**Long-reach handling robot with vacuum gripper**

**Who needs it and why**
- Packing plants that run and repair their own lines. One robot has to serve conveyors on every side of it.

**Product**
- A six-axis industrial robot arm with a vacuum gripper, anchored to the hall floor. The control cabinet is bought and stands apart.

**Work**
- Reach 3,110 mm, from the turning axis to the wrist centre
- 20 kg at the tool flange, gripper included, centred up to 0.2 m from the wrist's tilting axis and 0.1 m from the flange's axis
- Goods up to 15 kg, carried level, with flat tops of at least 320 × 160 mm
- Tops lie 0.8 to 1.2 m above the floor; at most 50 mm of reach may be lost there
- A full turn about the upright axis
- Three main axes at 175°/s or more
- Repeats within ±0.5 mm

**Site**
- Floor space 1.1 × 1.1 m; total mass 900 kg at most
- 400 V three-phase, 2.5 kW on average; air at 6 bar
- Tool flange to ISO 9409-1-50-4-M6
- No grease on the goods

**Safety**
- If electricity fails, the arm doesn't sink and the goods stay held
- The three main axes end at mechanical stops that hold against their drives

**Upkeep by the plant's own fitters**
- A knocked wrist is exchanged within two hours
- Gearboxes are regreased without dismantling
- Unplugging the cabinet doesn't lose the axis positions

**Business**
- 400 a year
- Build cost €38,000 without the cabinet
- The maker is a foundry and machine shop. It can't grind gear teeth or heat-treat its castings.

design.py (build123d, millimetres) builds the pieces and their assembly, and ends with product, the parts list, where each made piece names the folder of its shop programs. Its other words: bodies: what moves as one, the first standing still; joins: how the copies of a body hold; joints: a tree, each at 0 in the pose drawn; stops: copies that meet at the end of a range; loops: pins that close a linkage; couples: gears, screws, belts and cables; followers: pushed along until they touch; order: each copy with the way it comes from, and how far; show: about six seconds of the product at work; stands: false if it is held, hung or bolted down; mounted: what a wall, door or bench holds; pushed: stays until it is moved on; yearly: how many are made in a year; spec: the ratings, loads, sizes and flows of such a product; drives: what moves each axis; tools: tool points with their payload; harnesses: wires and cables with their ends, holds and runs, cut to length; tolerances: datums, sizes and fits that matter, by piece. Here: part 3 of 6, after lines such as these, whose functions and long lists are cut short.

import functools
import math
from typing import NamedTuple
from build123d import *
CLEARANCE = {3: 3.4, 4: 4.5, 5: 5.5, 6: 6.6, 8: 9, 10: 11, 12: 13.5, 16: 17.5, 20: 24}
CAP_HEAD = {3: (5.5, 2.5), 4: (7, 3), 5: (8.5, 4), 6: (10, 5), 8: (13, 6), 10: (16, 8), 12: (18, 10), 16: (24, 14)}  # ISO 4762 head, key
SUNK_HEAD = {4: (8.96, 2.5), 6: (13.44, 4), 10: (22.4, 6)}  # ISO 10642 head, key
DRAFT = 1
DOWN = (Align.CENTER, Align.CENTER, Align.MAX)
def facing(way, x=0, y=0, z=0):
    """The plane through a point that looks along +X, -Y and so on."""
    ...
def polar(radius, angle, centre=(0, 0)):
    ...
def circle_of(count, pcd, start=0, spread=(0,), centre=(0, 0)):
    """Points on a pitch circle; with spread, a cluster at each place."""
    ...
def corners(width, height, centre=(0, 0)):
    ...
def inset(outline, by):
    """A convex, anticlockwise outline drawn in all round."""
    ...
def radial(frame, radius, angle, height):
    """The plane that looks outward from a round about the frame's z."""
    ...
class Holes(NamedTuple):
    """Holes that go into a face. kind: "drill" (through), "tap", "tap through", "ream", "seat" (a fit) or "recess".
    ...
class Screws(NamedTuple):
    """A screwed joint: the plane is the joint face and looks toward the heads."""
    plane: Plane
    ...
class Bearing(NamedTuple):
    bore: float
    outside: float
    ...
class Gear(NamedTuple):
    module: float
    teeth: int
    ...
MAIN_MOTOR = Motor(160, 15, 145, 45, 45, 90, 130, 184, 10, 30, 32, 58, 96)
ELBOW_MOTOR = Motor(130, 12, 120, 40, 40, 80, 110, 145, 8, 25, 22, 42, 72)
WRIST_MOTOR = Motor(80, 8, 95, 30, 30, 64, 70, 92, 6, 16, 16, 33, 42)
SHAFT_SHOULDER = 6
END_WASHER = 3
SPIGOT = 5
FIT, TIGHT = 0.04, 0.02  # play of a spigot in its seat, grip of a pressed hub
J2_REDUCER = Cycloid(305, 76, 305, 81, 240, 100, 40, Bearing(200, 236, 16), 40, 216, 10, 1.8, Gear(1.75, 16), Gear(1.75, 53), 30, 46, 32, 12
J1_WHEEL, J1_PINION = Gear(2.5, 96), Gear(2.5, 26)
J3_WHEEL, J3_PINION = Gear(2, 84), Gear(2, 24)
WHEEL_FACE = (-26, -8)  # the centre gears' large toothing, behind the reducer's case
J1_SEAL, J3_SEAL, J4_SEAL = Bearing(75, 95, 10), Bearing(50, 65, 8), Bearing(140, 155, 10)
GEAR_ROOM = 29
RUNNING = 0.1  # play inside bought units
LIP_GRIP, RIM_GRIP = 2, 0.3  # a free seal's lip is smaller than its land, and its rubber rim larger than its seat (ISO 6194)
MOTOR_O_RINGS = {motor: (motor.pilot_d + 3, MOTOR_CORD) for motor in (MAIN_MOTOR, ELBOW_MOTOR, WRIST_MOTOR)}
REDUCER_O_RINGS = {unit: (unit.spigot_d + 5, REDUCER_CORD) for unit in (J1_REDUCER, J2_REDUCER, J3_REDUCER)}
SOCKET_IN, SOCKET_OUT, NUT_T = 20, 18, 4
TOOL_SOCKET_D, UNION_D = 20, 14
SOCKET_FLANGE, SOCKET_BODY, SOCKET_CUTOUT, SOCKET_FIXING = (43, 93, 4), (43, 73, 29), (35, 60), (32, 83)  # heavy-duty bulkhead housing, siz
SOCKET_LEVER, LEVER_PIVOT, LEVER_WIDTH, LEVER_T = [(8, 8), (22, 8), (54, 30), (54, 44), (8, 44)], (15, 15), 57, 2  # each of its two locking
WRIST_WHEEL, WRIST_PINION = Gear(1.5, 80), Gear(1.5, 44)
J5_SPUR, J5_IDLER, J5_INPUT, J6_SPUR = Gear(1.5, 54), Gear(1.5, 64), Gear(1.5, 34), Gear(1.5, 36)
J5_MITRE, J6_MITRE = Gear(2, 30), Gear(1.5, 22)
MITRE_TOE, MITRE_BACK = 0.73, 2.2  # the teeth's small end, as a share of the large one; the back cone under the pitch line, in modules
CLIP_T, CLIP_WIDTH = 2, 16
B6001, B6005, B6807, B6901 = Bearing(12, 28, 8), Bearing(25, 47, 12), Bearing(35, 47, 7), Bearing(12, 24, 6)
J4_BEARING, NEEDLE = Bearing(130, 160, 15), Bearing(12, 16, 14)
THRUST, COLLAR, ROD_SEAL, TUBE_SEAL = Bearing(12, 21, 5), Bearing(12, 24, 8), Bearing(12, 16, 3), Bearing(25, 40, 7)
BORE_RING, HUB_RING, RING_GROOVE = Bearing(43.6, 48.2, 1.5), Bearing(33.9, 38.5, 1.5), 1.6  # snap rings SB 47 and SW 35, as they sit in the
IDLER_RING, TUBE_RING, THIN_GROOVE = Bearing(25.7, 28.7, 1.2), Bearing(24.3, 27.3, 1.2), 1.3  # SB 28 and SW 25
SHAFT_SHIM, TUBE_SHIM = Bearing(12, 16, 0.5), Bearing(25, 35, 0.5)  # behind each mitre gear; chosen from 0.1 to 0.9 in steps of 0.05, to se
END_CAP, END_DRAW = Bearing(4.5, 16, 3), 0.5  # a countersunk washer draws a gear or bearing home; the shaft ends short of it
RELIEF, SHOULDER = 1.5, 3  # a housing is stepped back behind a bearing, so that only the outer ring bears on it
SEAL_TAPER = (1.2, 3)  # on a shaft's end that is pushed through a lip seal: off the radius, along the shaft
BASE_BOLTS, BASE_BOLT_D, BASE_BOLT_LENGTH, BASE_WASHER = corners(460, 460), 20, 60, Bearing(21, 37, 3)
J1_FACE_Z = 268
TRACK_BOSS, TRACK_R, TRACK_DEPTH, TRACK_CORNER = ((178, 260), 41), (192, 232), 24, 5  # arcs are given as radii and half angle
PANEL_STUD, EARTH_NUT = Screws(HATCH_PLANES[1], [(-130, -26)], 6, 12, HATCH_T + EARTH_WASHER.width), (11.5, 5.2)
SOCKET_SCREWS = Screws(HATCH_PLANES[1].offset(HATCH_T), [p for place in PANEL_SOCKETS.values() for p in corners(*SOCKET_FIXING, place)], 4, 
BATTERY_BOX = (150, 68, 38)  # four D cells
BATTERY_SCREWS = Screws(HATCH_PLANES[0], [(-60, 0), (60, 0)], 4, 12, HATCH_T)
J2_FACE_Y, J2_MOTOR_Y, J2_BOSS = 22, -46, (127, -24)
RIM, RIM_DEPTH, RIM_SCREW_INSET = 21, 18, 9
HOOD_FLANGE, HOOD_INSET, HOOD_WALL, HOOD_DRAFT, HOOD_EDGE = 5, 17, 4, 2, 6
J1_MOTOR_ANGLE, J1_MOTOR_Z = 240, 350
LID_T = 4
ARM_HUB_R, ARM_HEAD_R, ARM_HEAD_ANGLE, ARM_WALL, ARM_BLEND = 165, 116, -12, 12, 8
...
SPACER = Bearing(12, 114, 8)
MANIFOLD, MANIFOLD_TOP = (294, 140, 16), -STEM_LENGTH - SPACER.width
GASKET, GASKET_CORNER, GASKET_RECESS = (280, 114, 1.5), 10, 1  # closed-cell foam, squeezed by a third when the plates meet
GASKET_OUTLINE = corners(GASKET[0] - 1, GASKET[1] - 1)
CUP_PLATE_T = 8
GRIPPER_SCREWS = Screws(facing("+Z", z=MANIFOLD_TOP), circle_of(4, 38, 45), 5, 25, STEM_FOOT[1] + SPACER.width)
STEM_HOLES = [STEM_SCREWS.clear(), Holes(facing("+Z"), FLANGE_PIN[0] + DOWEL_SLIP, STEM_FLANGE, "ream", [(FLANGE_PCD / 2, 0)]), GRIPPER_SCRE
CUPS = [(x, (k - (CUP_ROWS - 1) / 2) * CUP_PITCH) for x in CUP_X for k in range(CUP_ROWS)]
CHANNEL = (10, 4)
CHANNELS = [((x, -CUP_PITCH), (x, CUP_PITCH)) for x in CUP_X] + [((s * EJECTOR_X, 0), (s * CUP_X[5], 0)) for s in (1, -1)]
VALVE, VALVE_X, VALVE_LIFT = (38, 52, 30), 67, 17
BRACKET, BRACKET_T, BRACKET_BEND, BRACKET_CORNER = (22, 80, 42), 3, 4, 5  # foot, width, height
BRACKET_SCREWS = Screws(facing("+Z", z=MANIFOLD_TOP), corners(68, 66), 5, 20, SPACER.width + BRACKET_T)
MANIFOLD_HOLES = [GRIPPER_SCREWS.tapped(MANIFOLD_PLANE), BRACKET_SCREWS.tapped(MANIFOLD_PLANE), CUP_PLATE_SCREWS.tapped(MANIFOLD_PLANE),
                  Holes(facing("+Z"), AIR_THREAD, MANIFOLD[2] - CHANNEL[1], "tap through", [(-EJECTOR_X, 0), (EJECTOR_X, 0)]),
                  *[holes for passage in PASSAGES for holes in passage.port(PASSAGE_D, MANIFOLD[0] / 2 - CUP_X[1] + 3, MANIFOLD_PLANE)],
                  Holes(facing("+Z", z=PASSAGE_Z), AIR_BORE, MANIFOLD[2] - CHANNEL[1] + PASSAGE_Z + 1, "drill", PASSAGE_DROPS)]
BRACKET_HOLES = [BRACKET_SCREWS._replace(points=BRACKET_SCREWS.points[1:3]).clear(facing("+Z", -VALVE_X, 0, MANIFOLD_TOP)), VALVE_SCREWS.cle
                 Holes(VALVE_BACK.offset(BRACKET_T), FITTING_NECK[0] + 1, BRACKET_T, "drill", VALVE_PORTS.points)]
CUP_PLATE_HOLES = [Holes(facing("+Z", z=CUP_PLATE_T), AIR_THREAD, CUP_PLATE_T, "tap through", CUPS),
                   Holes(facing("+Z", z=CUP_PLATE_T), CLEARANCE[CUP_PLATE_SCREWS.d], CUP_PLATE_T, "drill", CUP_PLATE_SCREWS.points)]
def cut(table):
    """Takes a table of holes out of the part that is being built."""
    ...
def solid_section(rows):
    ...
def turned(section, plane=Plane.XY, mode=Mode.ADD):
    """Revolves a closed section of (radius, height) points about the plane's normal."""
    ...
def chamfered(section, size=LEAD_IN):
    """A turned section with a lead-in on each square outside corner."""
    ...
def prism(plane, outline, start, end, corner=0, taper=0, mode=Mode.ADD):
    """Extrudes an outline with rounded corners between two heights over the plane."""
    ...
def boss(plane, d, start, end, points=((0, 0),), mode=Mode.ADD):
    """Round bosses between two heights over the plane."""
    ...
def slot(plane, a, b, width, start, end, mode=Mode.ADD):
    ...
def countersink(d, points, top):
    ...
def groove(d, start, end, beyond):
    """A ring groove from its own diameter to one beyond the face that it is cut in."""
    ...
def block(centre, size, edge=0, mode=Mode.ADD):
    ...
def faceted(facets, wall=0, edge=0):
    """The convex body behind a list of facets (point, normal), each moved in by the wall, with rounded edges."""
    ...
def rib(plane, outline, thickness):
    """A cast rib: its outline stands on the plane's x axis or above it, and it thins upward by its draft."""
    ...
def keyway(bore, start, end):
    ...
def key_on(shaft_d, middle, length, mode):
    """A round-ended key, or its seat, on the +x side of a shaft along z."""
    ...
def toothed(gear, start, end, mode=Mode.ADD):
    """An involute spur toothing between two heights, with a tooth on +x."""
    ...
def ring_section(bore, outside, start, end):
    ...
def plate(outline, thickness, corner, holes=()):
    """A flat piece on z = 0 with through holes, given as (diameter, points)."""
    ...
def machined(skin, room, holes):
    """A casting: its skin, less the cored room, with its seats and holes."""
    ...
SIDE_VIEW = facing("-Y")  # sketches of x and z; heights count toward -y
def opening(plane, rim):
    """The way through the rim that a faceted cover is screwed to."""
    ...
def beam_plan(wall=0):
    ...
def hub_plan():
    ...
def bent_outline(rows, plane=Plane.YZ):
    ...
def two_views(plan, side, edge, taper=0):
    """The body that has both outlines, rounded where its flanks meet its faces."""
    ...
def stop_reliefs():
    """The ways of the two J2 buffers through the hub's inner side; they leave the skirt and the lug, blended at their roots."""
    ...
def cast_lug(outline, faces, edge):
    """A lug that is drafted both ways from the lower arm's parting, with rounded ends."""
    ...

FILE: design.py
def head_cover_shape(plane, start, end, less=0):
    """The outline of the cover on the lower arm's head: round above, square below."""
    with BuildSketch(plane.offset(start)) as sketch:
        with BuildLine():
            crown = CenterArc((0, 0), HEAD_COVER_R - less, 180 + ARM_HEAD_ANGLE, 180 - 2 * ARM_HEAD_ANGLE)
            FilletPolyline(crown @ 1, (HEAD_COVER_FOOT - less, HEAD_COVER_DROP - less), (less - HEAD_COVER_FOOT, HEAD_COVER_DROP - less), crown @ 0, radius=8)
        make_face()
    extrude(sketch.sketch, end - start, dir=plane.z_dir)


@functools.cache
def arm_skin():
    with BuildPart() as part:
        add(two_views(hub_plan(), bent_outline(HUB_SIDE), HUB_EDGE, DRAFT))
        add(stop_reliefs(), mode=Mode.SUBTRACT)
        fillet(part.edges(Select.NEW), ARM_BLEND / 2)
        add(two_views(beam_plan(), bent_outline(BEAM_SIDE), BEAM_EDGE, DRAFT))
        fillet(part.edges(Select.NEW).sort_by_distance((0, ARM_OUTER_Y, 0))[0], 5)
        add(cast_lug(HEAD_LUG, HEAD_LUG_Y, ARM_BLEND))
        add(cast_lug(J3_LUG, (J3_STOP_Y[0], HEAD_LUG_Y[1]), 4))
        turned(solid_section([(80, 0), (81, 10)]), J3_OUTPUT_SCREWS.plane)
        turned(solid_section([(ARM_SKIRT_R[0] + 1.5, -60), (ARM_SKIRT_R[0], ARM_FLOOR_Y[0] - J2_OUTPUT_Y)]), J2_OUTPUT_SCREWS.plane, Mode.SUBTRACT)
        turned(solid_section([(105, 0), (106, 10)]), J2_OUTPUT_SCREWS.plane)
        prism(SIDE_VIEW, LABEL_PAD, -ARM_WAIST_Y[0], 2 - ARM_WAIST_Y[0], 4, 10)
        head_cover_shape(HEAD_COVER_PLANE, -8, 0)
        prism(HUB_COVER_PLANE, corners(*HUB_PLATE, (0, -HUB_PLATE_Z)), -8, 0, 8)
    return part.part


@functools.cache
def arm_room():
    hub = offset(hub_plan(), -ARM_WALL - 1)
    with BuildPart() as part:
        add(two_views(beam_plan(ARM_WALL + 1), bent_outline(BEAM_ROOM_SIDE), BEAM_EDGE - ARM_WALL))
        add(two_views(hub, bent_outline(HUB_ROOM_SIDE), HUB_EDGE))
        boss(facing("+Y"), 2 * (ARM_SKIRT_R[0] + ARM_WALL), 0, ARM_FLOOR_Y[1], mode=Mode.SUBTRACT)
        turned(solid_section([(ARM_BOWL_R - 2, ARM_FLOOR_Y[1]), (ARM_BOWL_R + 1, ARM_PAD_Y + 1)]), facing("+Y"))
        prism(HUB_COVER_PLANE, corners(HUB_COVER_NECK + 6, 180, (0, -180)), -30, 1, 8)
        head_cover_shape(HEAD_COVER_PLANE, -30, 1, WINDOW_RIM)
        boss(J2_OUTPUT_SCREWS.plane, 200, 0, J2_WEB, mode=Mode.SUBTRACT)
        boss(J3_OUTPUT_SCREWS.plane, 152, 0, J3_WEB + SPOT_FACE, mode=Mode.SUBTRACT)
        boss(ARM_CLIP.plane, 20, -100, 0, ARM_CLIP.points, Mode.SUBTRACT)
    return part.part


def make_lower_arm():
    return machined(arm_skin(), arm_room(), ARM_HOLES)


def make_head_cover():
    with BuildPart() as part:
        head_cover_shape(Plane.XY, 0, LID_T)
        cut([HEAD_COVER_SCREWS.clear(HEAD_COVER_PLANE)])
    return part.part


def keyhole(wall, height, length, taper):
    with BuildSketch() as sketch:
        Circle(HUB_COVER_R - wall)
        Rectangle(HUB_COVER_NECK - 2 * wall, length, align=(Align.CENTER, Align.MAX))
        fillet(sketch.vertices(), 5)
    extrude(sketch.sketch, abs(height), dir=(0, 0, height / abs(height)), taper=taper)


def hub_cover_skin():
    with BuildPart() as part:
        for height in (-HUB_COVER_DEPTH, LID_T):
            keyhole(0, height, HUB_PLATE_Z - HUB_PLATE[1] / 2 + 15, DRAFT)
        prism(Plane.XY, corners(*HUB_PLATE, (0, -HUB_PLATE_Z)), 0, LID_T, 8, DRAFT)
    return part.part


def hub_cover_room():
    with BuildPart() as part:
        keyhole(HOOD_WALL + 1.5, -HUB_COVER_DEPTH - 1, HUB_PLATE_Z, 0)
    return part.part


def make_hub_cover():
    return machined(hub_cover_skin(), hub_cover_room(), HUB_COVER_HOLES)


# ---------------------------------------------------------------- elbow
def j3_recess(wall):
    """The step in the elbow's side where the J3 reducer sits."""
    boss(J3_PLANE, 2 * (J3_RECESS_R + wall), -3 - wall, 60, mode=Mode.SUBTRACT)
    block((0, J3_FACE_Y + 47 - wall, J3_RECESS_Z - 100 + wall), (500, 100, 200), mode=Mode.SUBTRACT)


@functools.cache
def elbow_skin():
    with BuildPart() as part:
        add(faceted(ELBOW_FACETS + ELBOW_OPENINGS))
        seats = [e for f in part.faces() for p in (J4_PLANE, ELBOW_SIDE_PLANE, ELBOW_REAR_PLANE) if f.normal_at().dot(p.z_dir) > 0.999 for e in f.edges()]
        fillet([e for e in part.edges() if e not in seats], 9)
        j3_recess(0)
        turned(solid_section([(J3_HUB_R - 8, J3_HUB_Y - J3_FACE_Y), (J3_HUB_R, J3_HUB_Y - J3_FACE_Y + 8), (J3_HUB_R, 0)]), J3_PLANE)
        boss(J3_MOTOR_PLANE, 72, 20, J3_FACE_Y - J3_MOTOR_Y)
        reach = (J3_STOP_R[1] - J3_STOP_R[0]) / 2
        stop = [J3_BUFFER_PLANES[k].from_local_coords((0, side * reach)) for k, side in ((1, -1), (1, 1), (0, -1), (0, 1))]
        prism(SIDE_VIEW, [(p.X, p.Z) for p in stop], -J3_STOP_Y[1], 1 - ELBOW_SIDE, 3)
    return part.part


@functools.cache
def elbow_room():
    lips = [(Vector(point) + normal * (ELBOW_WALL - RIM_DEPTH), normal) for point, normal in ELBOW_OPENINGS]
    with BuildPart() as part:
        add(faceted(ELBOW_FACETS[1:] + lips + [((ELBOW_FRONT - 7, 0, 0), (1, 0, 0))], ELBOW_WALL, 4))
        opening(ELBOW_SIDE_PLANE, ELBOW_SIDE_RIM)
        opening(ELBOW_REAR_PLANE, ELBOW_REAR_RIM)
        j3_recess(ELBOW_WALL)
        boss(J3_PLANE, 2 * J3_HUB_R, J3_HUB_Y - J3_FACE_Y, 0, mode=Mode.SUBTRACT)
        prism(J3_MOTOR_PLANE, corners(ELBOW_MOTOR.side, ELBOW_MOTOR.side), 0, 23, 28, mode=Mode.SUBTRACT)
        boss(J3_MOTOR_PLANE, 78, 0, 58, mode=Mode.SUBTRACT)
        prism(J4_PLANE, corners(240, 260, (-40, 20)), WRIST_MOTOR_X - ELBOW_FRONT, 0, 20, mode=Mode.SUBTRACT)
        prism(WRIST_MOTOR_PLANES[2], corners(WRIST_MOTOR.side, WRIST_MOTOR.side), 0, 70, 6, mode=Mode.SUBTRACT)
        boss(WRIST_MOTOR_PLANES[2], 62, -1, 60)
        boss(ELBOW_CLIP.plane, 20, 4 - ELBOW_CLIP_H, 0, ELBOW_CLIP.points, Mode.SUBTRACT)
        prism(USER_PANEL_PLANE, USER_WINDOW, -20, 1, 10)
    return part.part


def make_elbow_housing():
    return machined(elbow_skin(), elbow_room(), ELBOW_HOLES)


def make_user_panel():
    return plate(corners(*USER_PANEL), USER_PANEL_T, 5, [(CLEARANCE[USER_PANEL_SCREWS.d], USER_PANEL_SCREWS.points), *[(d + 0.5, [(x, y)]) for x, y, d in USER_SOCKETS.values()]])


@functools.cache
def j4_housing_skin():
    with BuildPart() as part:
        prism(Plane.XY, J4_FLANGE, 0, J4_FLANGE_T, 16, 3)
        fillet(part.edges().group_by(Axis.Z)[-1], 3)
        for y, z in J4_LOBES:
            turned(solid_section([(46, 0), (45, 9), (42, 12)]), facing("+Z", y, z))
        turned(solid_section([(J4_BARREL_R + 2, 0), (J4_BARREL_R, J4_LENGTH)]))
        for angle in (110, 180):
            plane = Plane((0, 0, 0), x_dir=(*polar(1, angle), 0), z_dir=(*polar(1, angle - 90), 0))
            rib(plane, [(90, 20), (128, 20), (127, 28), (90, 52)], 13)
    return part.part


def make_j4_housing():
    with BuildPart() as part:
        add(j4_housing_skin())
        cut(J4_HOUSING_HOLES)
    return part.part


def turned_piece(section, holes=(), grooves=()):
    with BuildPart() as part:
        turned(section)
        for sizes in grooves:
            groove(*sizes)
        cut(holes)
    return part.part


J4_SEAL_Z = SEAL_RING_T - 1 - J4_SEAL.width
SEAL_RING_SECTION = chamfered([(J4_ABUTMENT / 2, -SEAL_RING_SPIGOT), ((J4_BEARING.outside - FIT) / 2, -SEAL_RING_SPIGOT), ((J4_BEARING.outside - FIT) / 2, CLAMP_GAP),
                               (J4_BARREL_R, CLAMP_GAP), (J4_BARREL_R, SEAL_RING_T), (J4_SEAL.outside / 2, SEAL_RING_T), (J4_SEAL.outside / 2, J4_SEAL_Z),
                               (SEAL_RING_BORE / 2, J4_SEAL_Z), (SEAL_RING_BORE / 2, 0), (J4_ABUTMENT / 2, 0)])
SEAL_RING_HOLES = [SEAL_RING_SCREWS.clear(SEAL_RING_SCREWS.plane)]
CLAMP_RING_SECTION = ring_section(CLAMP_RING.bore + 0.5, CLAMP_RING.outside, 0, CLAMP_RING.width)
CLAMP_RING_HOLES = [Holes(facing("+Z", z=CLAMP_RING.width), CLEARANCE[CLAMP_SCREWS.d], CLAMP_RING.width, "drill", CLAMP_SCREWS.points)]
SPINDLE_STEP = CLAMP_SCREWS.plane.origin.X - SPINDLE_X
SPINDLE_LAND = (J4_BEARING_X + J4_BEARING.width - SPINDLE_X, SPINDLE_LENGTH - SEAL_TAPER[1])
SPINDLE_SECTION = chamfered([(22, -4), ((J4_PILOT_D - FIT) / 2, -4), ((J4_PILOT_D - FIT) / 2, 0), (CLAMP_RING.bore / 2, 0), (CLAMP_RING.bore / 2, SPINDLE_STEP),
                             (J4_BEARING.journal / 2, SPINDLE_STEP), (J4_BEARING.journal / 2, SPINDLE_LAND[0]), *[(J4_SEAL.bore / 2, z) for z in SPINDLE_LAND],
                             (J4_SEAL.bore / 2 - SEAL_TAPER[0], SPINDLE_LENGTH), (STEADY.outside / 2, SPINDLE_LENGTH), (STEADY.outside / 2, SPINDLE_LENGTH - STEADY.width),
                             (51, SPINDLE_LENGTH - STEADY.width), (51, J4_OUTPUT_SCREWS.grip), (22, J4_OUTPUT_SCREWS.grip)])
ADAPTER_SEATS = (-ADAPTER_NOSE[1], ADAPTER_T - B6807.width)
ADAPTER_LAND = [(B6807.seat / 2, ADAPTER_SEATS[1]), *[(B6807.outside / 2 - 2, z) for z in (ADAPTER_SEATS[1], ADAPTER_SEATS[0] + B6807.width)], (B6807.seat / 2, ADAPTER_SEATS[0] + B6807.width)]
ADAPTER_SECTION = chamfered([(B6807.seat / 2, ADAPTER_SEATS[0]), (ADAPTER_NOSE[0] / 2, ADAPTER_SEATS[0]), (ADAPTER_NOSE[0] / 2, 0), (ADAPTER_D / 2, 0), (ADAPTER_D / 2, ADAPTER_T),
                             (B6807.seat / 2, ADAPTER_T), *ADAPTER_LAND])
STEADY_NOSE = (30, STEADY_SEAT + B6005.width + 2 * STEADY_FLOAT)
STEADY_SECTION = chamfered([(TUBE_SEAL.outside / 2, 0), ((STEADY.outside - FIT) / 2, 0), ((STEADY.outside - FIT) / 2, STEADY.width), (STEADY_NOSE[0], STEADY.width), STEADY_NOSE,
                            (B6005.outside / 2, STEADY_NOSE[1]), (B6005.outside / 2, STEADY_SEAT),
                            (STEADY.bore / 2, STEADY_SEAT), (STEADY.bore / 2, TUBE_SEAL.width + 1), (TUBE_SEAL.outside / 2, TUBE_SEAL.width + 1)])
STEADY_GROOVE = (STEADY_O_RING[0], 12, 15.3)  # diameter, from, to


def make_seal_ring():
    return turned_piece(SEAL_RING_SECTION, SEAL_RING_HOLES, [(SPIGOT_O_RING[0], *SPIGOT_GROOVE, J4_BEARING.outside)])


def make_j4_clamp_ring():
    return turned_piece(CLAMP_RING_SECTION, CLAMP_RING_HOLES)


def make_j4_spindle():
    return turned_piece(SPINDLE_SECTION, SPINDLE_HOLES)

def make_shaft_steady():
    return turned_piece(STEADY_SECTION, grooves=[(*STEADY_GROOVE, STEADY.outside)])


def make_wrist_adapter():
    with BuildPart() as part:
        turned(ADAPTER_SECTION)
        cut(ADAPTER_HOLES + [ADAPTER_SUNK])
        countersink(ADAPTER_SINK, ADAPTER_SUNK.points, ADAPTER_T)
    return part.part


# ---------------------------------------------------------------- gears and shafts
class Blank(NamedTuple):
    """A spur gear: its toothing and hub as (from, to), its bore with its play or grip, and the recess for a shaft end screw."""
    gear: Gear
    face: tuple
    bore: float
    hub_d: float = 0
    hub: tuple = None
    keyed: bool = True
    play: float = 0

    @property
    def seat(self):
        return (self.bore + self.play) / 2

    @property
    def span(self):
        return min(self.face + (self.hub or ())), self.face[1]

    def section(self, rim):
        (low, high), hub = self.span, self.hub_d / 2
        outside = [(hub, low), (hub, self.face[0])] * (low < self.face[0]) + [(rim, self.face[0]), (rim, high)]
        sunk = self.hub and self.hub[1] < high
        inside = [(self.bore / 2 + 5, high), (self.bore / 2 + 5, self.hub[1]), (self.seat, self.hub[1])] if sunk else [(self.seat, high)]
        return chamfered([(self.seat, low), *outside, *inside])


def washer_seat(motor):
    return motor.shaft + 1


def input_pinion(gear, motor, hub_d, standoff):
    return Blank(gear, (standoff + WHEEL_FACE[0] - 1, standoff + WHEEL_FACE[1] + 1), motor.shaft_d, hub_d, (SHAFT_SHOULDER, washer_seat(motor)))


J1_PINION_BLANK = input_pinion(J1_PINION, MAIN_MOTOR, 50, J1_MOTOR_Z - J1_FACE_Z)
J3_PINION_BLANK = input_pinion(J3_PINION, ELBOW_MOTOR, 36, J3_FACE_Y - J3_MOTOR_Y)
J4_PINION_FACE, J5_PINION_FACE = ((start - WRIST_MOTOR_X - 2, end - WRIST_MOTOR_X) for start, end in (J4_TEETH_X, J5_TEETH_X))
J4_PINION_BLANK = Blank(WRIST_PINION, J4_PINION_FACE, WRIST_MOTOR.shaft_d, 36, (J4_PINION_FACE[0] - 16, washer_seat(WRIST_MOTOR)))
J5_PINION_BLANK = Blank(WRIST_PINION, J5_PINION_FACE, WRIST_MOTOR.shaft_d, 36, (SHAFT_SHOULDER, J5_PINION_FACE[1]))
J4_SPACER, J5_SPACER = (Bearing(WRIST_MOTOR.shaft_d, 27, width) for width in (J4_PINION_BLANK.hub[0] - SHAFT_SHOULDER, washer_seat(WRIST_MOTOR) - J5_PINION_FACE[1]))
J4_WHEEL_BLANK = Blank(WRIST_WHEEL, (0, J4_TEETH_X[1] - J4_TEETH_X[0]), J4_INPUT.outside, play=-TIGHT)
J5_WHEEL_BLANK = Blank(WRIST_WHEEL, tuple(x - J5_HUB_X for x in J5_TEETH_X), B6807.bore)
J5_TRANSFER_BLANK = Blank(J5_SPUR, (0, J5_FACE), CROSS_SHAFT[0], 22, (CARTRIDGE_FLANGE + SHAFT_SHIM.width - GEAR_LIFT, J5_FACE))
J6_TRANSFER_BLANK = Blank(J6_SPUR, (0, J6_FACE), CROSS_SHAFT[0], 22, (J5_TRANSFER_BLANK.hub[0], J6_FACE))
J5_INPUT_BLANK = Blank(J5_INPUT, (0, J5_FACE), CROSS_SHAFT[0])
J5_IDLER_BLANK, J6_IDLER_BLANK = (Blank(gear, (0, B6001.width), B6807.bore, keyed=False) for gear in (J5_IDLER, J6_SPUR))
# A gear is pressed on its hub against a collar, and a snap ring holds its other side; so is an idler's bearing inside the hub
HUB_SEAT_D, HUB_COLLAR_D, HUB_LIP = B6807.bore + 1.5 * TIGHT, 38, 3
GEAR_HUB_LENGTH, GEAR_HUB_COLLAR = J5_WHEEL_BLANK.face[1] + HUB_LIP, (J5_BEARING_X[1] - J5_HUB_X, J5_WHEEL_BLANK.face[0])
GEAR_HUB_SECTION = chamfered([(TUBE[1] / 2, 0), (B6807.journal / 2, 0), (B6807.journal / 2, GEAR_HUB_COLLAR[0]), *[(HUB_COLLAR_D / 2, z) for z in GEAR_HUB_COLLAR],
                              (HUB_SEAT_D / 2, GEAR_HUB_COLLAR[1]), (HUB_SEAT_D / 2, GEAR_HUB_LENGTH), (TUBE[1] / 2, GEAR_HUB_LENGTH)], 0.3)
GEAR_KEY = Rot(0, 0, 180) * Pos((J5_WHEEL_BLANK.bore - TUBE[1]) / 2, 0, sum(J5_WHEEL_BLANK.face) / 2)
REAR_GROOVE, GEAR_GROOVE, IDLER_GROOVE = ((HUB_RING.bore, z, z + RING_GROOVE) for z in (RING_LIP - RING_GROOVE, J5_WHEEL_BLANK.face[1], B6001.width))  # diameter, from, to
IDLER_SEAT_D, IDLER_BORE_GROOVE = B6001.outside - TIGHT, (IDLER_RING.outside, B6001.width, B6001.width + THIN_GROOVE)  # 0.007 to 0.02 under size, as the outer ring turns
IDLER_HUB_SECTION = chamfered([(12, -2), (HUB_COLLAR_D / 2, -2), (HUB_COLLAR_D / 2, 0), (HUB_SEAT_D / 2, 0), *[(d / 2, B6001.width + HUB_LIP) for d in (HUB_SEAT_D, IDLER_SEAT_D)],
                               (IDLER_SEAT_D / 2, 0), (12, 0)], 0.3)


@functools.cache
def spur_gear(blank):
    with BuildPart() as part:
        body = blank.gear.radius - 1.5 * blank.gear.module
        toothed(blank.gear, *blank.face)
        boss(Plane.XY, 2 * (body - 1), *blank.face, mode=Mode.SUBTRACT)
        turned(blank.section(body))
        if blank.keyed:
            keyway(blank.bore, *blank.span)
    return part.part


def make_j1_pinion():
    return spur_gear(J1_PINION_BLANK)


def make_j3_pinion():
    return spur_gear(J3_PINION_BLANK)


def make_j4_pinion():
    return spur_gear(J4_PINION_BLANK)


def make_j5_pinion():
    return spur_gear(J5_PINION_BLANK)


def make_j4_gear():
    return spur_gear(J4_WHEEL_BLANK)


def make_j5_gear():
    return spur_gear(J5_WHEEL_BLANK)


def make_j5_gear_hub():
    """The tube's keyway is on +x, and the gear's keyseat opposite."""
    with BuildPart() as part:
        add(keyed_sleeve(GEAR_HUB_SECTION, TUBE[1], REAR_GROOVE, GEAR_GROOVE))
        add(GEAR_KEY * make_key(TUBE[1]), mode=Mode.SUBTRACT)
    return part.part


def make_idler_hub():
    return turned_piece(IDLER_HUB_SECTION, grooves=[(*IDLER_GROOVE, HUB_RING.outside), (*IDLER_BORE_GROOVE, IDLER_RING.bore)])


def make_j5_input_gear():
    return spur_gear(J5_INPUT_BLANK)


def make_j5_transfer_gear():
    return spur_gear(J5_TRANSFER_BLANK)


def make_j6_transfer_gear():
    return spur_gear(J6_TRANSFER_BLANK)


def make_j5_idler_gear():
    return spur_gear(J5_IDLER_BLANK)


def make_j6_idler_gear():
    return spur_gear(J6_IDLER_BLANK)


def key_places(length, margin):
    """A key at each end of a shaft, clear of its lead-ins."""
    return (margin + KEY_LENGTH / 2, length - margin - KEY_LENGTH / 2)


def long_shaft(shaft):
    with BuildPart() as part:
        turned([(shaft.bore / 2, 0), *sum(shaft.ends, []), (shaft.bore / 2, shaft.length)])
        for middle in shaft.keys:
            key_on(shaft.d, middle, KEY_LENGTH, Mode.SUBTRACT)
        for span in shaft.grooves:
            groove(TUBE_RING.bore, *span, TUBE_RING.outside)
        for seat in shaft.seats if shaft.cups else ():
            boss(Plane.XY, *seat, mode=Mode.SUBTRACT)
    return part.part


def make_j5_drive_shaft():
    return long_shaft(J5_SHAFT)


def make_j5_front_shaft():
    return long_shaft(J5_FRONT_SHAFT)


def make_j5_wrist_tube():
    return long_shaft(J5_WRIST_SHAFT)


def make_j6_drive_shaft():
    return long_shaft(J6_SHAFT)


def make_j6_wrist_rod():
    return long_shaft(J6_WRIST_SHAFT)


def keyed_sleeve(section, bore, *grooves):
    with BuildPart() as part:
        turned(section)
        for sizes in grooves:
            groove(*sizes, HUB_RING.outside)
        keyway(bore, 0, max(z for _, z in section))
    return part.part


SLEEVE_SECTION, ROD_COUPLING_SECTION = (chamfered(ring_section(*size[:2], 0, size.width)) for size in (TUBE_SLEEVE, ROD_COUPLING))
COUPLING_COLLAR_Z, COUPLING_SOCKET_Z = WRIST_FLANGE_X - TUBE_COUPLING_X, ROD_COUPLING_X + ROD_COUPLING.width - TUBE_COUPLING_X
TUBE_COUPLING_SECTION = chamfered([
    ((TUBE[1] - TIGHT) / 2, 0), (B6807.journal / 2, 0), (B6807.journal / 2, COUPLING_COLLAR_Z), (TUBE_COUPLING.outside / 2, COUPLING_COLLAR_Z), (TUBE_COUPLING.outside / 2, TUBE_COUPLING.width),
    (TUBE[1] / 2, TUBE_COUPLING.width), (TUBE[1] / 2, COUPLING_SOCKET_Z), (TUBE_COUPLING.bore / 2, COUPLING_SOCKET_Z), (TUBE_COUPLING.bore / 2, TUBE_GRIP), ((TUBE[1] - TIGHT) / 2, TUBE_GRIP)])


def make_keyed_spacer(size):
    return keyed_sleeve(ring_section(*size[:2], 0, size.width), size.bore)


def make_tube_sleeve():
    return turned_piece(SLEEVE_SECTION)


def make_tube_coupling():
    """Pressed on the forearm's tube; the wrist's tube slides into its front, and the rod's coupling turns inside it."""
    return keyed_sleeve(TUBE_COUPLING_SECTION, TUBE[1], REAR_GROOVE)


def make_rod_coupling():
    return keyed_sleeve(ROD_COUPLING_SECTION, ROD[1])


def end_tap(z):
    return END_SCREW.tapped()._replace(plane=Plane.XY.offset(z))


CROSS_KEYS, GEAR_SEAT_D = key_places(CROSS_SHAFT[1], 1), CROSS_SHAFT[0] - FIT / 2
CROSS_STARTS = {c: c.floor + GEAR_LIFT + face - END_DRAW - CROSS_SHAFT[1] for c, face in ((J5_CARTRIDGE, J5_FACE), (J6_CARTRIDGE, J6_FACE))}


def cross_shaft_steps(c):
    """Diameter, from, to: the seat of mitre gear and inner bearing, the collar, the outer bearing's seat, and the spur gear's slip fit."""
    top = c.floor + CARTRIDGE_FLANGE
    stations = [0, *[z - CROSS_STARTS[c] for z in (c.nose + c.bearing.width, top - c.bearing.width, top)], CROSS_SHAFT[1]]
    return list(zip((c.bearing.journal, SHAFT_COLLAR_D, c.bearing.journal, GEAR_SEAT_D), stations, stations[1:]))


def stepped(steps):
    return chamfered(solid_section([(d / 2, z) for d, *span in steps for z in span]), 0.3)


def cross_shaft(c):
    with BuildPart() as part:
        turned(stepped(cross_shaft_steps(c)))
        for middle in CROSS_KEYS:
            key_on(CROSS_SHAFT[0], middle, KEY_LENGTH, Mode.SUBTRACT)
        cut([end_tap(CROSS_SHAFT[1])])
    return part.part


def make_cross_shaft():
    return cross_shaft(J6_CARTRIDGE)


def make_j5_mitre_shaft():
    return cross_shaft(J5_CARTRIDGE)


def carrier_land(c):
    """From, to: the inner bearing locates the shaft, and the outer one's seat is a little deeper than it needs."""
    return c.nose - c.floor + c.bearing.width, CARTRIDGE_FLANGE - c.bearing.width - FIT


def carrier_section(c):
    """A bearing carrier, with z = 0 under its flange."""
    seat, land, nose, (low, high) = c.bearing.seat / 2, c.bearing.outside / 2 - 2, c.nose - c.floor, carrier_land(c)
    return chamfered([(seat, nose), (c.nose_d / 2, nose), (c.nose_d / 2, c.body - c.floor), ((c.body_d - FIT) / 2, c.body - c.floor), ((c.body_d - FIT) / 2, 0),
                      (c.flange_d / 2, 0), (c.flange_d / 2, CARTRIDGE_FLANGE), (seat, CARTRIDGE_FLANGE), (seat, high), (land, high), (land, low), (seat, low)])


def make_j5_bearing_carrier():
    return turned_piece(carrier_section(J5_CARTRIDGE), [CARTRIDGE_SCREWS[0].clear(CARTRIDGE_SCREWS[0].plane)])


def make_j6_bearing_carrier():
    return turned_piece(carrier_section(J6_CARTRIDGE), [CARTRIDGE_SCREWS[1].clear(CARTRIDGE_SCREWS[1].plane)])


AXLE_SECTION = chamfered(solid_section([(AXLE_PIN[0] / 2 + TIGHT, -AXLE_PIN[1]), (AXLE_PIN[0] / 2 + TIGHT, 0), (8, 0), (8, GEAR_LIFT), (B6001.journal / 2, GEAR_LIFT), (B6001.journal / 2, AXLE_H)]))


def make_idler_axle():
    return turned_piece(AXLE_SECTION, [end_tap(AXLE_H)])


# ---------------------------------------------------------------- forearm and wrist
POCKET_PLANES = [Plane((0, 0, 0), x_dir=(1, 0, 0), z_dir=(0, *polar(1, a))) for a in POCKET_ANGLES]


@functools.cache
def forearm_skin():
    with BuildPart() as part:
        with BuildSketch():
            with BuildLine():
                flank = FilletPolyline(*[(x, r) for r, x in FOREARM_SKIN], radius=400)
                Polyline(flank @ 1, (FOREARM_X[1], 0), (FOREARM_X[0], 0), flank @ 0)
            make_face()
        revolve(axis=Axis.X)
        for plane in POCKET_PLANES:
            for outline in (ROOT_POCKET, NOSE_POCKET):
                prism(plane, outline, -55, 55, mode=Mode.SUBTRACT)
        for station, height in FOREARM_PADS:
            prism(Plane.XY, corners(FOREARM_PAD[0] + 4, FOREARM_PAD[1] + 4, (station, 0)), 36, height, 10, 4)
    return part.part


@functools.cache
def forearm_room():
    with BuildPart() as part:
        turned(solid_section(FOREARM_ROOM), Plane.YZ)
    return part.part


def make_forearm():
    return machined(forearm_skin(), forearm_room(), FOREARM_HOLES)


@functools.cache
def wrist_skin():
    with BuildPart() as part:
        prism(SIDE_VIEW, NEAR_CHEEK, FORK_GAP, NEAR_FACE, 22)
        fillet(part.edges().group_by(Axis.Y)[-1], 5)
        slot(facing("+Y"), (CROSS_X, 0), (0, 0), 2 * FAR_CHEEK_R, FORK_GAP, FAR_FACE)
        for x, y, width, height, corner in WRIST_FLARE:
            with BuildSketch(facing("+X", x, y)):
                RectangleRounded(width, height, corner)
        loft(ruled=True)
        turned(solid_section(WRIST_TUBE), Plane.YZ)
        block(*WRIST_PAD, 2)
    return part.part


@functools.cache
def wrist_room():
    with BuildPart() as part:
        boss(Plane.YZ, 2 * WRIST_BORE_R, WRIST_ROOT - 1, WRIST_BORE_END)
        block(*MITRE_ROOM, 6)
    return part.part


def make_wrist_housing():
    with BuildPart() as part:
        add(wrist_skin())
        add(wrist_room(), mode=Mode.SUBTRACT)
        slot(SIDE_VIEW, (CROSS_X, 0), (0, 0), NEAR_GEAR_ROOM, J5_CARTRIDGE.floor, NEAR_FACE, Mode.SUBTRACT)
        slot(facing("+Y"), (CROSS_X, 0), (0, 0), FAR_GEAR_ROOM, J6_CARTRIDGE.floor, FAR_FACE, Mode.SUBTRACT)
        cut(WRIST_HOLES)
    return part.part


def make_j5_gear_cover():
    return plate(NEAR_CHEEK, WRIST_COVER_T, 22, [(CLEARANCE[NEAR_COVER_SCREWS.d], NEAR_COVER_SCREWS.points)])


def make_filler_lid():
    return plate(corners(*FILLER_LID), WRIST_COVER_T, 4, [(CLEARANCE[FILLER_SCREWS.d], FILLER_SCREWS.points)])


def make_j6_gear_cover():
    with BuildPart() as part:
        slot(Plane.XY, (CROSS_X, 0), (0, 0), 2 * FAR_CHEEK_R + 2, 0, WRIST_COVER_T)
        cut([FAR_COVER_SCREWS.clear(FAR_COVER_SCREWS.plane)])
    return part.part


def make_tilt_housing():
    with BuildPart() as part:
        prism(SIDE_VIEW, corners(TILT_BOX[0], TILT_TOP - TILT_BOTTOM, (0, (TILT_TOP + TILT_BOTTOM) / 2)), -TILT_BOX[1] / 2, TILT_BOX[1] / 2, 2)
        cut(TILT_HOLES)
    return part.part


# ---------------------------------------------------------------- tool flange and gripper
FLANGE_SECTION = chamfered([(FLANGE_RECESS[0] / 2, 0), (FLANGE_PILOT_D / 2, 0), (FLANGE_PILOT_D / 2, 6), (FLANGE_D / 2, 6), (FLANGE_D / 2, FLANGE_T), (10, FLANGE_T),
                            (10, FLANGE_RECESS[1]), (FLANGE_RECESS[0] / 2, FLANGE_RECESS[1])])
STEM_BLANK = chamfered(solid_section([(STEM_FOOT[0] / 2, -STEM_LENGTH), (STEM_FOOT[0] / 2, -STEM_FLANGE), (FLANGE_PILOT_D / 2, -STEM_FLANGE), (FLANGE_PILOT_D / 2, 0),
                                      ((FLANGE_RECESS[0] - FIT) / 2, 0), ((FLANGE_RECESS[0] - FIT) / 2, SPIGOT)]))
STEM_WAIST = (STEM_FOOT[1] - STEM_LENGTH, -STEM_FLANGE)


def make_tool_flange():
    return turned_piece(FLANGE_SECTION, FLANGE_HOLES)


def make_gripper_stem():
    with BuildPart() as part:
        turned(STEM_BLANK)
        turned(ring_section(STEM_D, FLANGE_PILOT_D, *STEM_WAIST), mode=Mode.SUBTRACT)
        cut(STEM_HOLES)
    return part.part


def make_gripper_spacer():
    with BuildPart() as part:
        turned(ring_section(SPACER.bore, SPACER.outside, 0, SPACER.width))
        boss(Plane.XY, SPACER.width, 0, SPACER.width, GRIPPER_SCREWS.points + BRACKET_SCREWS.points, Mode.SUBTRACT)
    return part.part


def make_valve_bracket():
    """A bent angle that stands on the spacer and carries a valve by its back."""
    (foot, width, height), back, floor = BRACKET, VALVE[0] / 2, SPACER.width
    section = [(back, floor, BRACKET_BEND + BRACKET_T), (back + foot, floor, 0), (back + foot, floor + BRACKET_T, 0),
               (back + BRACKET_T, floor + BRACKET_T, BRACKET_BEND), (back + BRACKET_T, floor + height, 0), (back, floor + height, 0)]
    with BuildPart() as part:
        extrude(bent_outline(section, SIDE_VIEW), width / 2, both=True)
        fillet(part.edges().filter_by(Axis.Z).group_by(Axis.X)[-1] + part.edges().filter_by(Axis.X).group_by(Axis.Z)[-1], BRACKET_CORNER)
        cut(BRACKET_HOLES)
    return part.part


def make_vacuum_manifold():
    with BuildPart() as part:
        prism(Plane.XY, corners(*MANIFOLD[:2]), -MANIFOLD[2], 0, 4)
        prism(Plane.XY, corners(*GASKET[:2]), -MANIFOLD[2], GASKET_RECESS - MANIFOLD[2], GASKET_CORNER, mode=Mode.SUBTRACT)
        for a, b in CHANNELS:
            slot(Plane.XY, a, b, CHANNEL[0], -MANIFOLD[2], CHANNEL[1] - MANIFOLD[2], Mode.SUBTRACT)
        cut(MANIFOLD_HOLES)
    return part.part


def make_manifold_gasket():
    return plate(GASKET_OUTLINE, GASKET[2], GASKET_CORNER, [(CHANNEL[0], CUPS)])


def make_cup_plate():
    with BuildPart() as part:
        prism(Plane.XY, corners(*MANIFOLD[:2]), 0, CUP_PLATE_T, 4)
        cut(CUP_PLATE_HOLES)
    return part.part


def make_dress_plate():
    with BuildPart() as part:
        prism(Plane.XY, corners(*DRESS_PLATE[:2], (10, 18)), 0, DRESS_PLATE[2], 8)
        cut([DRESS_SCREWS.clear(DRESS_PLANE), DRESS_TAPS])
    return part.part


# ---------------------------------------------------------------- standard parts
@functools.cache
def make_cap_screw(d, length):
    head, key = CAP_HEAD[d]
    with BuildPart() as part:
        turned(solid_section([(d / 2 - 0.4, -length), (d / 2, 0.4 - length), (d / 2, 0), (head / 2, 0), (head / 2, 0.9 * d), (0.45 * head, d)]))
        prism(Plane.XY, circle_of(6, key / math.cos(math.pi / 6)), 0.45 * d, d, mode=Mode.SUBTRACT)
    return part.part


def make_sunk_screw(screws):
    (head, key), d = SUNK_HEAD[screws.d], screws.d
    with BuildPart() as part:
        turned(solid_section([(d / 2, -screws.length), (d / 2, (d - head) / 2), (head / 2, 0)]))
        prism(Plane.XY, circle_of(6, key / math.cos(math.pi / 6)), -0.4 * d, 0, mode=Mode.SUBTRACT)
    return part.part


def make_end_cap():
    with BuildPart() as part:
        turned(ring_section(*END_CAP[:2], 0, END_CAP.width))
        countersink(SUNK_HEAD[END_SCREW.d][0], END_SCREW.points, END_CAP.width)
    return part.part


def make_flush_plug():
    with BuildPart() as part:
        turned(chamfered(ring_section(0, TILT_PORTS.d, -TILT_PORTS.length, 0)))
        prism(Plane.XY, circle_of(6, 3.5), -2.5, 0, mode=Mode.SUBTRACT)
    return part.part


def make_base_bolt():
    with BuildPart() as part:
        Cylinder(BASE_BOLT_D / 2, BASE_BOLT_LENGTH, align=DOWN)
        prism(Plane.XY, circle_of(6, 34.6), 0, 12.5)
    return part.part


@functools.cache
def make_ring(bore, outside, width):
    return turned_piece(ring_section(bore, outside, 0, width))


def race(bearing):
    return bearing.bore + 0.32 * (bearing.outside - bearing.bore)


def make_inner_ring(bearing):
    return turned_piece(chamfered(ring_section(bearing.bore, race(bearing), 0, bearing.width), 0.3))


def make_outer_ring(bearing):
    return turned_piece(chamfered(ring_section(race(bearing) + RUNNING, bearing.outside, 0, bearing.width), 0.3))


def make_grooved_ring(bearing, inner):
    with BuildPart() as part:
        add(make_inner_ring(bearing) if inner else make_outer_ring(bearing))
        with Locations((0, 0, bearing.width / 2)):
            Torus(race(bearing) / 2, bearing.width / 4 + (0 if inner else RUNNING), mode=Mode.ADD if inner else Mode.SUBTRACT)
    return part.part


def make_lip_seal(seal):
    lip, rim = (seal.bore - LIP_GRIP) / 2, (seal.outside + RIM_GRIP) / 2
    return turned_piece([(lip + 1, 0), (rim, 0), (rim, seal.width), (rim - 2, seal.width), (rim - 2, 2), (lip + 3, 2), (lip + 2, seal.width - 1), (lip, seal.width - 1), (lip, seal.width - 4)])


def make_o_ring(bore, cord):
    with BuildPart() as part:
        Torus((bore + cord) / 2, cord / 2)
    return part.part


def o_ring_groove(bore, cord, way):
    turned(ring_section(bore - 0.2 * cord, bore + 2.6 * cord, 0, way * 0.8 * cord), mode=Mode.SUBTRACT)


def make_key(shaft_d, length=KEY_LENGTH):
    with BuildPart() as part:
        key_on(shaft_d, 0, length, Mode.ADD)
    return part.part


def make_snap_ring(ring):
    with BuildPart() as part:
        turned(ring_section(*ring[:2], 0, ring.width))
        prism(Plane.XY, corners(8, ring.outside, (0, ring.outside / 2)), 0, ring.width, mode=Mode.SUBTRACT)
    return part.part


def clip_eye(d):
    return Vector(-d / 2 - 11, 0, d / 2 + CLIP_T)


@functools.cache
def make_cable_clip(d):
    """A rubber-lined P-clip; its screw is at the origin and the cables run along y."""
    eye = facing("+Y", *clip_eye(d))
    with BuildPart() as part:
        prism(Plane.XY, [(eye.origin.X, -CLIP_WIDTH / 2), (8, -CLIP_WIDTH / 2), (8, CLIP_WIDTH / 2), (eye.origin.X, CLIP_WIDTH / 2)], 0, CLIP_T)
        boss(eye, d + 2 * CLIP_T - 0.4, -CLIP_WIDTH / 2, CLIP_WIDTH / 2)
        boss(eye, d, -CLIP_WIDTH, CLIP_WIDTH, mode=Mode.SUBTRACT)
        boss(Plane.XY, CLEARANCE[6], 0, CLIP_T, mode=Mode.SUBTRACT)
    return part.part


TIE_EYE = WRIST_TUBE[-1][0] + TIE_BAND[1] + DRESS_D / 2


def make_wrist_tie():
    """A double-loop cable tie: one loop round the wrist's tube, one round the lines, and its head across from them."""
    (width, thickness), loops = TIE_BAND, ((2 * WRIST_TUBE[-1][0], 0), (DRESS_D, TIE_EYE))
    with BuildPart() as part:
        for grown, mode in ((2 * thickness, Mode.ADD), (0, Mode.SUBTRACT)):
            for d, x in loops:
                boss(Plane.XY, d + grown, -width / 2, width / 2, [(x, 0)], mode)
        prism(radial(Plane.XY, WRIST_TUBE[-1][0], 175 - TIE_ANGLE, 0), corners(width + 4, 10), 0.5, 8, 1)
    return part.part


def make_buffer(size, stud, length):
    d, height = size
    return turned_piece(solid_section([(stud / 2, -length), (stud / 2, 0), (d / 2, 0), (d / 2, 0.85 * height), (d / 2 - 0.15 * height, height)]))


def make_stop_pad(size):
    return plate(corners(*size[:2]), size[2], TRACK_CORNER)


def make_access_plug():
    return turned_piece(solid_section([((ACCESS_D + RIM_GRIP) / 2, 0), ((ACCESS_D + RIM_GRIP) / 2, LID_T), (ACCESS_D / 2 + 2, LID_T), (ACCESS_D / 2 + 1, LID_T + 1.5)]))


def make_main_socket():
    """A heavy-duty bulkhead housing with its insert and levers; its flange stands on z = 0."""
    with BuildPart() as part:
        prism(Plane.YZ, SOCKET_LEVER, -LEVER_WIDTH / 2, LEVER_WIDTH / 2, 1)
        prism(Plane.XY, inset(corners(LEVER_WIDTH, 2 * SOCKET_LEVER[2][0]), LEVER_T), 0, SOCKET_LEVER[3][1], mode=Mode.SUBTRACT)
        boss(Plane.YZ, 8, -LEVER_WIDTH / 2, LEVER_WIDTH / 2, [LEVER_PIVOT])
        mirror(about=Plane.XZ)
        for *size, height in (SOCKET_FLANGE, SOCKET_BODY):
            prism(Plane.XY, corners(*size), 0, height, 3)
        prism(Plane.XY, inset(corners(*SOCKET_CUTOUT), 0.5), -SOCKET_IN / 2, 0, 2)
        boss(Plane.XY, CLEARANCE[SOCKET_SCREWS.d], 0, SOCKET_FLANGE[2], corners(*SOCKET_FIXING), Mode.SUBTRACT)
    return part.part


def make_panel_socket(d, bore=0):
    """A bulkhead socket or union; its collar stands on z = 0."""
    return turned_piece([(bore / 2, -SOCKET_IN), (d / 2, -SOCKET_IN), (d / 2, 0), (d / 2 + 5, 0), (d / 2 + 5, 5), (d / 2 + 2, 5), (d / 2 + 2, SOCKET_OUT), (bore / 2, SOCKET_OUT)])


def make_blanking_plug():
    with BuildPart() as part:
        turned(chamfered(solid_section([(UNION_D / 2, -SOCKET_IN), (UNION_D / 2, 0), (PLUG_HEAD[0] / 2, 0), (PLUG_HEAD[0] / 2, PLUG_HEAD[1])])))
        prism(Plane.XY, circle_of(6, 7), 1, PLUG_HEAD[1], mode=Mode.SUBTRACT)
    return part.part


def make_lock_nut(d):
    return plate(circle_of(6, 1.16 * d + 8), NUT_T, 0, [(d, [(0, 0)])])


def make_earth_nut():
    return plate(circle_of(6, EARTH_NUT[0]), EARTH_NUT[1], 0, [(PANEL_STUD.d, [(0, 0)])])


def make_battery_box():
    with BuildPart() as part:
        prism(Plane.XY, corners(*BATTERY_BOX[:2]), -BATTERY_BOX[2], 0, 6)
        cut([BATTERY_SCREWS.tapped(BATTERY_SCREWS.plane)])
    return part.part


# ---------------------------------------------------------------- servomotors
def motor_body(motor, start, end):
    prism(Plane.XY, circle_of(8, (motor.side - 3) / math.cos(math.pi / 8), 22.5), start, end)


def power_socket(motor):
    if motor is WRIST_MOTOR:
        return facing("-Z", motor.side / 2 + 11, 0, -motor.stator - motor.brake)
    return facing("-Z", motor.side / 2 + 15, 0, -55)

def encoder_socket(motor):
    cap = -motor.stator - motor.brake
    return facing("-Z", z=cap - motor.encoder - 6) if motor is WRIST_MOTOR else facing("+X", motor.encoder_d / 2 + 6, 0, cap - 18)


@functools.cache
def make_stator(motor):
    with BuildPart() as part:
        prism(Plane.XY, corners(motor.side, motor.side), -motor.flange, 0, motor.side / 5 if motor is ELBOW_MOTOR else motor.side / 10)
        motor_body(motor, -motor.stator, -motor.flange)
        turned(chamfered(ring_section(0, motor.pilot_d - FIT, -1, 4)))
        if motor is not WRIST_MOTOR:
            prism(power_socket(motor), corners(32, 28, (-2, 0)), -28, 0, 5)
        boss(Plane.XY, motor.rotor_d + 2, 8 - motor.stator, -motor.flange - 4, mode=Mode.SUBTRACT)
        boss(Plane.XY, motor.shaft_d + 8 + RUNNING, -motor.stator, 4, mode=Mode.SUBTRACT)
        cut([motor.screws(Plane.XY).clear()])
        o_ring_groove(*MOTOR_O_RINGS[motor], -1)
    return part.part


@functools.cache
def make_rotor(motor):
    journal, core, disc = motor.shaft_d / 2 + 4, motor.rotor_d / 2, -motor.stator - 10
    with BuildPart() as part:
        turned(solid_section([(journal, -motor.stator - motor.brake - 10), (journal, disc - 4), (core, disc - 4), (core, disc), (journal, disc), (journal, 10 - motor.stator),
                              (core, 10 - motor.stator), (core, -motor.flange - 6), (journal, -motor.flange - 6), (journal, SHAFT_SHOULDER),
                              (motor.shaft_d / 2, SHAFT_SHOULDER), (motor.shaft_d / 2, motor.shaft)]))
        key_on(motor.shaft_d, (SHAFT_SHOULDER + motor.shaft) / 2, motor.shaft - 12, Mode.ADD)
        cut([end_screw(motor, Plane.XY).tapped()])
    return part.part


@functools.cache
def make_brake(motor):
    with BuildPart() as part:
        motor_body(motor, -motor.stator - motor.brake, -motor.stator)
        if motor is WRIST_MOTOR:
            prism(power_socket(motor), corners(25, 22, (-1.5, 0)), -20, 0, 4)
        boss(Plane.XY, motor.rotor_d + 2, -motor.stator - 14.2, -motor.stator - 9.8, mode=Mode.SUBTRACT)
        boss(Plane.XY, motor.shaft_d + 8 + RUNNING, -motor.stator - motor.brake, -motor.stator, mode=Mode.SUBTRACT)
    return part.part


@functools.cache
def make_encoder(motor):
    seat, radius = -motor.stator - motor.brake, motor.encoder_d / 2
    with BuildPart() as part:
        turned(solid_section([(radius - 6, seat - motor.encoder), (radius, seat - motor.encoder + 6), (radius, seat)]))
        boss(encoder_socket(motor), 16, -10, 0)
        boss(Plane.XY, motor.shaft_d + 10, seat - 11, seat, mode=Mode.SUBTRACT)
    return part.part


def end_screw(motor, plane):
    """The screw that draws a pinion against the shoulder of its motor's shaft."""
    return Screws(plane.offset(motor.shaft), [(0, 0)], motor.screw - 2, 2 * motor.screw, 1 + END_WASHER)


def make_end_washer(motor):
    return make_ring(CLEARANCE[motor.screw - 2], motor.shaft_d + 8, END_WASHER)


# ---------------------------------------------------------------- reducers inside
def make_reducer_case(unit, screws, turn=0, dimples=()):
    seat, land, mouth, end = unit.main.outside / 2, unit.pin_circle / 2, unit.cranks[0][0] + unit.planet.tip + 1.5, unit.length - SPIGOT
    low, high = unit.disc_z[0] - 1, unit.length - unit.output
    with BuildPart() as part:
        turned(chamfered([(mouth, -SPIGOT), ((unit.spigot_d - FIT) / 2, -SPIGOT), ((unit.spigot_d - FIT) / 2, 0), (unit.flange_d / 2, 0), (unit.flange_d / 2, unit.flange),
                          (unit.body_d / 2, unit.flange), (unit.body_d / 2, end), (seat, end), (seat, high), (land, high), (land, low), (seat, low),
                          (seat, unit.plate_z), (mouth, unit.plate_z)], 1))
        boss(Plane.XY, unit.pin_d, low, high, circle_of(unit.pins, unit.pin_circle, turn))
        cut([screws.clear(screws.plane), *dimples] + [screws.sunk(unit.flange - screws.grip, screws.plane)] * (screws.grip < unit.flange))
        o_ring_groove(*REDUCER_O_RINGS[unit], 1)
    return part.part


def output_taps(unit, screws):
    return screws.tapped()._replace(plane=Plane.XY.offset(unit.length))


def make_reducer_carrier(unit, screws, centre_bearing=None):
    posts = [(-x, -y) for x, y in unit.cranks]
    with BuildPart() as part:
        boss(Plane.XY, unit.main.bore - RUNNING, unit.plate_z, unit.disc_z[0] - 1)
        boss(Plane.XY, unit.eccentric_d - 2 * unit.throw - 2, unit.plate_z, unit.length - unit.output, posts)
        boss(Plane.XY, unit.main.bore - RUNNING, unit.length - unit.output, unit.length)
        turned(chamfered(ring_section(0, unit.pilot_d - FIT, unit.length - 1, unit.length + SPIGOT)))
        boss(Plane.XY, unit.bore, unit.plate_z, unit.length + (SPIGOT if centre_bearing else -10), mode=Mode.SUBTRACT)
        boss(Plane.XY, unit.crank_d + RUNNING, unit.plate_z, unit.length - unit.output / 2, unit.cranks, Mode.SUBTRACT)
        if centre_bearing:
            boss(Plane.XY, centre_bearing.outside, unit.plate_z, unit.plate_z + centre_bearing.width, mode=Mode.SUBTRACT)
        cut([output_taps(unit, screws)])
    return part.part


def make_crankshaft(unit):
    with BuildPart() as part:
        toothed(unit.planet, unit.planet_z, unit.planet_z + unit.disc)
        boss(Plane.XY, unit.crank_d, unit.planet_z, unit.length - unit.output / 2 - 0.2)
        for z, way in zip(unit.disc_z, (1, -1)):
            boss(Plane.XY, unit.eccentric_d, z, z + unit.disc, [(way * unit.throw, 0)])
    return part.part


def make_cycloid_disc(unit):
    """One lobe fewer than the ring has pins; the cranks and the carrier's posts pass through it."""
    def flank(angle):
        pin, wobble = Vector(polar(unit.pin_circle / 2, angle)), Vector(polar(unit.throw, unit.pins * angle))
        return pin - wobble - (pin - wobble * unit.pins).normalized() * (unit.pin_d / 2 + 0.2)

    lobe = 360 / (unit.pins - 1)
    with BuildPart() as part:
        extrude(Face(Wire([Edge.make_spline([flank((k + i / 12) * lobe) for i in range(13)]) for k in range(unit.pins - 1)])), unit.disc, dir=(0, 0, 1))
        boss(Plane.XY, unit.eccentric_d + RUNNING, 0, unit.disc, circle_of(6, 2 * unit.cranks[0][0]), Mode.SUBTRACT)
        boss(Plane.XY, unit.bore + 8, 0, unit.disc, mode=Mode.SUBTRACT)
    return part.part


def make_centre_gear(unit, wheel, bearing):
    with BuildPart() as part:
        boss(Plane.XY, bearing.bore, -GEAR_ROOM - bearing.width, unit.plate_z + bearing.width - 0.2)
        boss(Plane.XY, bearing.journal, -GEAR_ROOM - bearing.width, -GEAR_ROOM)
        boss(Plane.XY, bearing.bore + 4, -GEAR_ROOM, WHEEL_FACE[0])
        toothed(wheel, *WHEEL_FACE)
        toothed(unit.sun, unit.planet_z, unit.planet_z + unit.disc)
        boss(Plane.XY, unit.bore, -100, 100, mode=Mode.SUBTRACT)
    return part.part


INPUT_GEAR_SCREW = end_screw(MAIN_MOTOR, Plane.XY)._replace(length=30, grip=J2_REDUCER.planet_z + J2_REDUCER.disc + J2_FACE_Y - J2_MOTOR_Y - MAIN_MOTOR.shaft)


def make_input_gear():
    motor = J2_MOTOR_Y - J2_FACE_Y
    with BuildPart() as part:
        boss(Plane.XY, 50, motor + SHAFT_SHOULDER, J2_REDUCER.planet_z - 1)
        toothed(J2_REDUCER.sun, J2_REDUCER.planet_z - 1, J2_REDUCER.planet_z + J2_REDUCER.disc)
        boss(Plane.XY, MAIN_MOTOR.shaft_d, motor, motor + MAIN_MOTOR.shaft, mode=Mode.SUBTRACT)
        keyway(MAIN_MOTOR.shaft_d, motor, motor + MAIN_MOTOR.shaft)
        cut([INPUT_GEAR_SCREW.clear(Plane.XY.offset(-motor))])
    return part.part


def make_j4_reducer_case():
    journal, bore, rim = (J4_INPUT.outside + RUNNING) / 2, (J4_CASE.bore + RUNNING) / 2, (J4_CASE.outside - FIT) / 2
    return turned_piece([(journal, 0), (rim, 0), (rim, J4_CASE.width), (bore, J4_CASE.width), (bore, 5.8), (journal, 5.8)], [J4_CASE_SCREWS.clear(J4_CASE_SCREWS.plane)])


def make_j4_reducer_output():
    bore, rim, length = (J4_OUTPUT.bore + RUNNING) / 2, J4_OUTPUT.outside / 2, J4_OUTPUT.width
    return turned_piece([(40.1, 6), (rim, 6), (rim, length), (J4_PILOT_D / 2, length), (J4_PILOT_D / 2, length - SPIGOT), (bore, length - SPIGOT), (bore, 18.2), (40.1, 18.2)],
                        [J4_OUTPUT_SCREWS.tapped(J4_CASE_SCREWS.plane)])


def wave_generator(shaft, span, cam_d, cam, key):
    with BuildPart() as part:
        turned(ring_section(shaft[0], shaft[1], *span))
        turned(ring_section(shaft[1], cam_d, *cam))
        key_on(shaft[1], key, KEY_LENGTH, Mode.ADD)
    return part.part


def make_j4_wave_generator():
    start = J4_TEETH_X[0] - J4_REDUCER_X
    return wave_generator(J4_INPUT, (start, 36), 80, (6, 18), start + 6)


def make_j5_reducer_case():
    bore, rim, back, seat, boss_top = (J5_CASE.bore + RUNNING) / 2, (J5_CASE.outside - FIT) / 2, J5_CASE.width, B6901.outside / 2, J5_INPUT_Z - 1
    return turned_piece([(bore, 0), (rim, 0), (rim, back), (seat + 5, back), (seat + 4, boss_top), (seat, boss_top), (seat, J5_INPUT_BEARING_Z[1]),
                         (seat - RELIEF, J5_INPUT_BEARING_Z[1]), (seat - RELIEF, back - 4), (bore, back - 4)], [J5_CASE_SCREWS.clear(J5_CASE_SCREWS.plane)])


def make_j5_reducer_output():
    face, pilot, seat, floor = TILT_BOX[1] / 2 - J5_SEAT_Y, (J5_PILOT_D - FIT) / 2, B6901.outside / 2, J5_INPUT_BEARING_Z[0]
    return turned_piece([(0, face - SPIGOT), (pilot, face - SPIGOT), (pilot, face), (J5_OUTPUT_D / 2, face), (J5_OUTPUT_D / 2, 11.8), (31.1, 11.8), (31.1, 3),
                         (seat, 3), (seat, floor), (seat - RELIEF, floor), (seat - RELIEF, floor - 1), (0, floor - 1)], [J5_OUTPUT_SCREWS.tapped(J5_CASE_SCREWS.plane)])


J5_INPUT_END = J5_INPUT_Z + J5_FACE - END_DRAW
J6_INPUT_END = TILT_BOTTOM + MITRE_TOE * (J6_MITRE.radius + MITRE_BACK * J6_MITRE.module * math.sqrt(0.5)) + END_DRAW
J5_INPUT_KEY, J6_INPUT_KEY = ((J5_INPUT_Z + J5_INPUT_END) / 2, 8), TILT_BOTTOM + 21
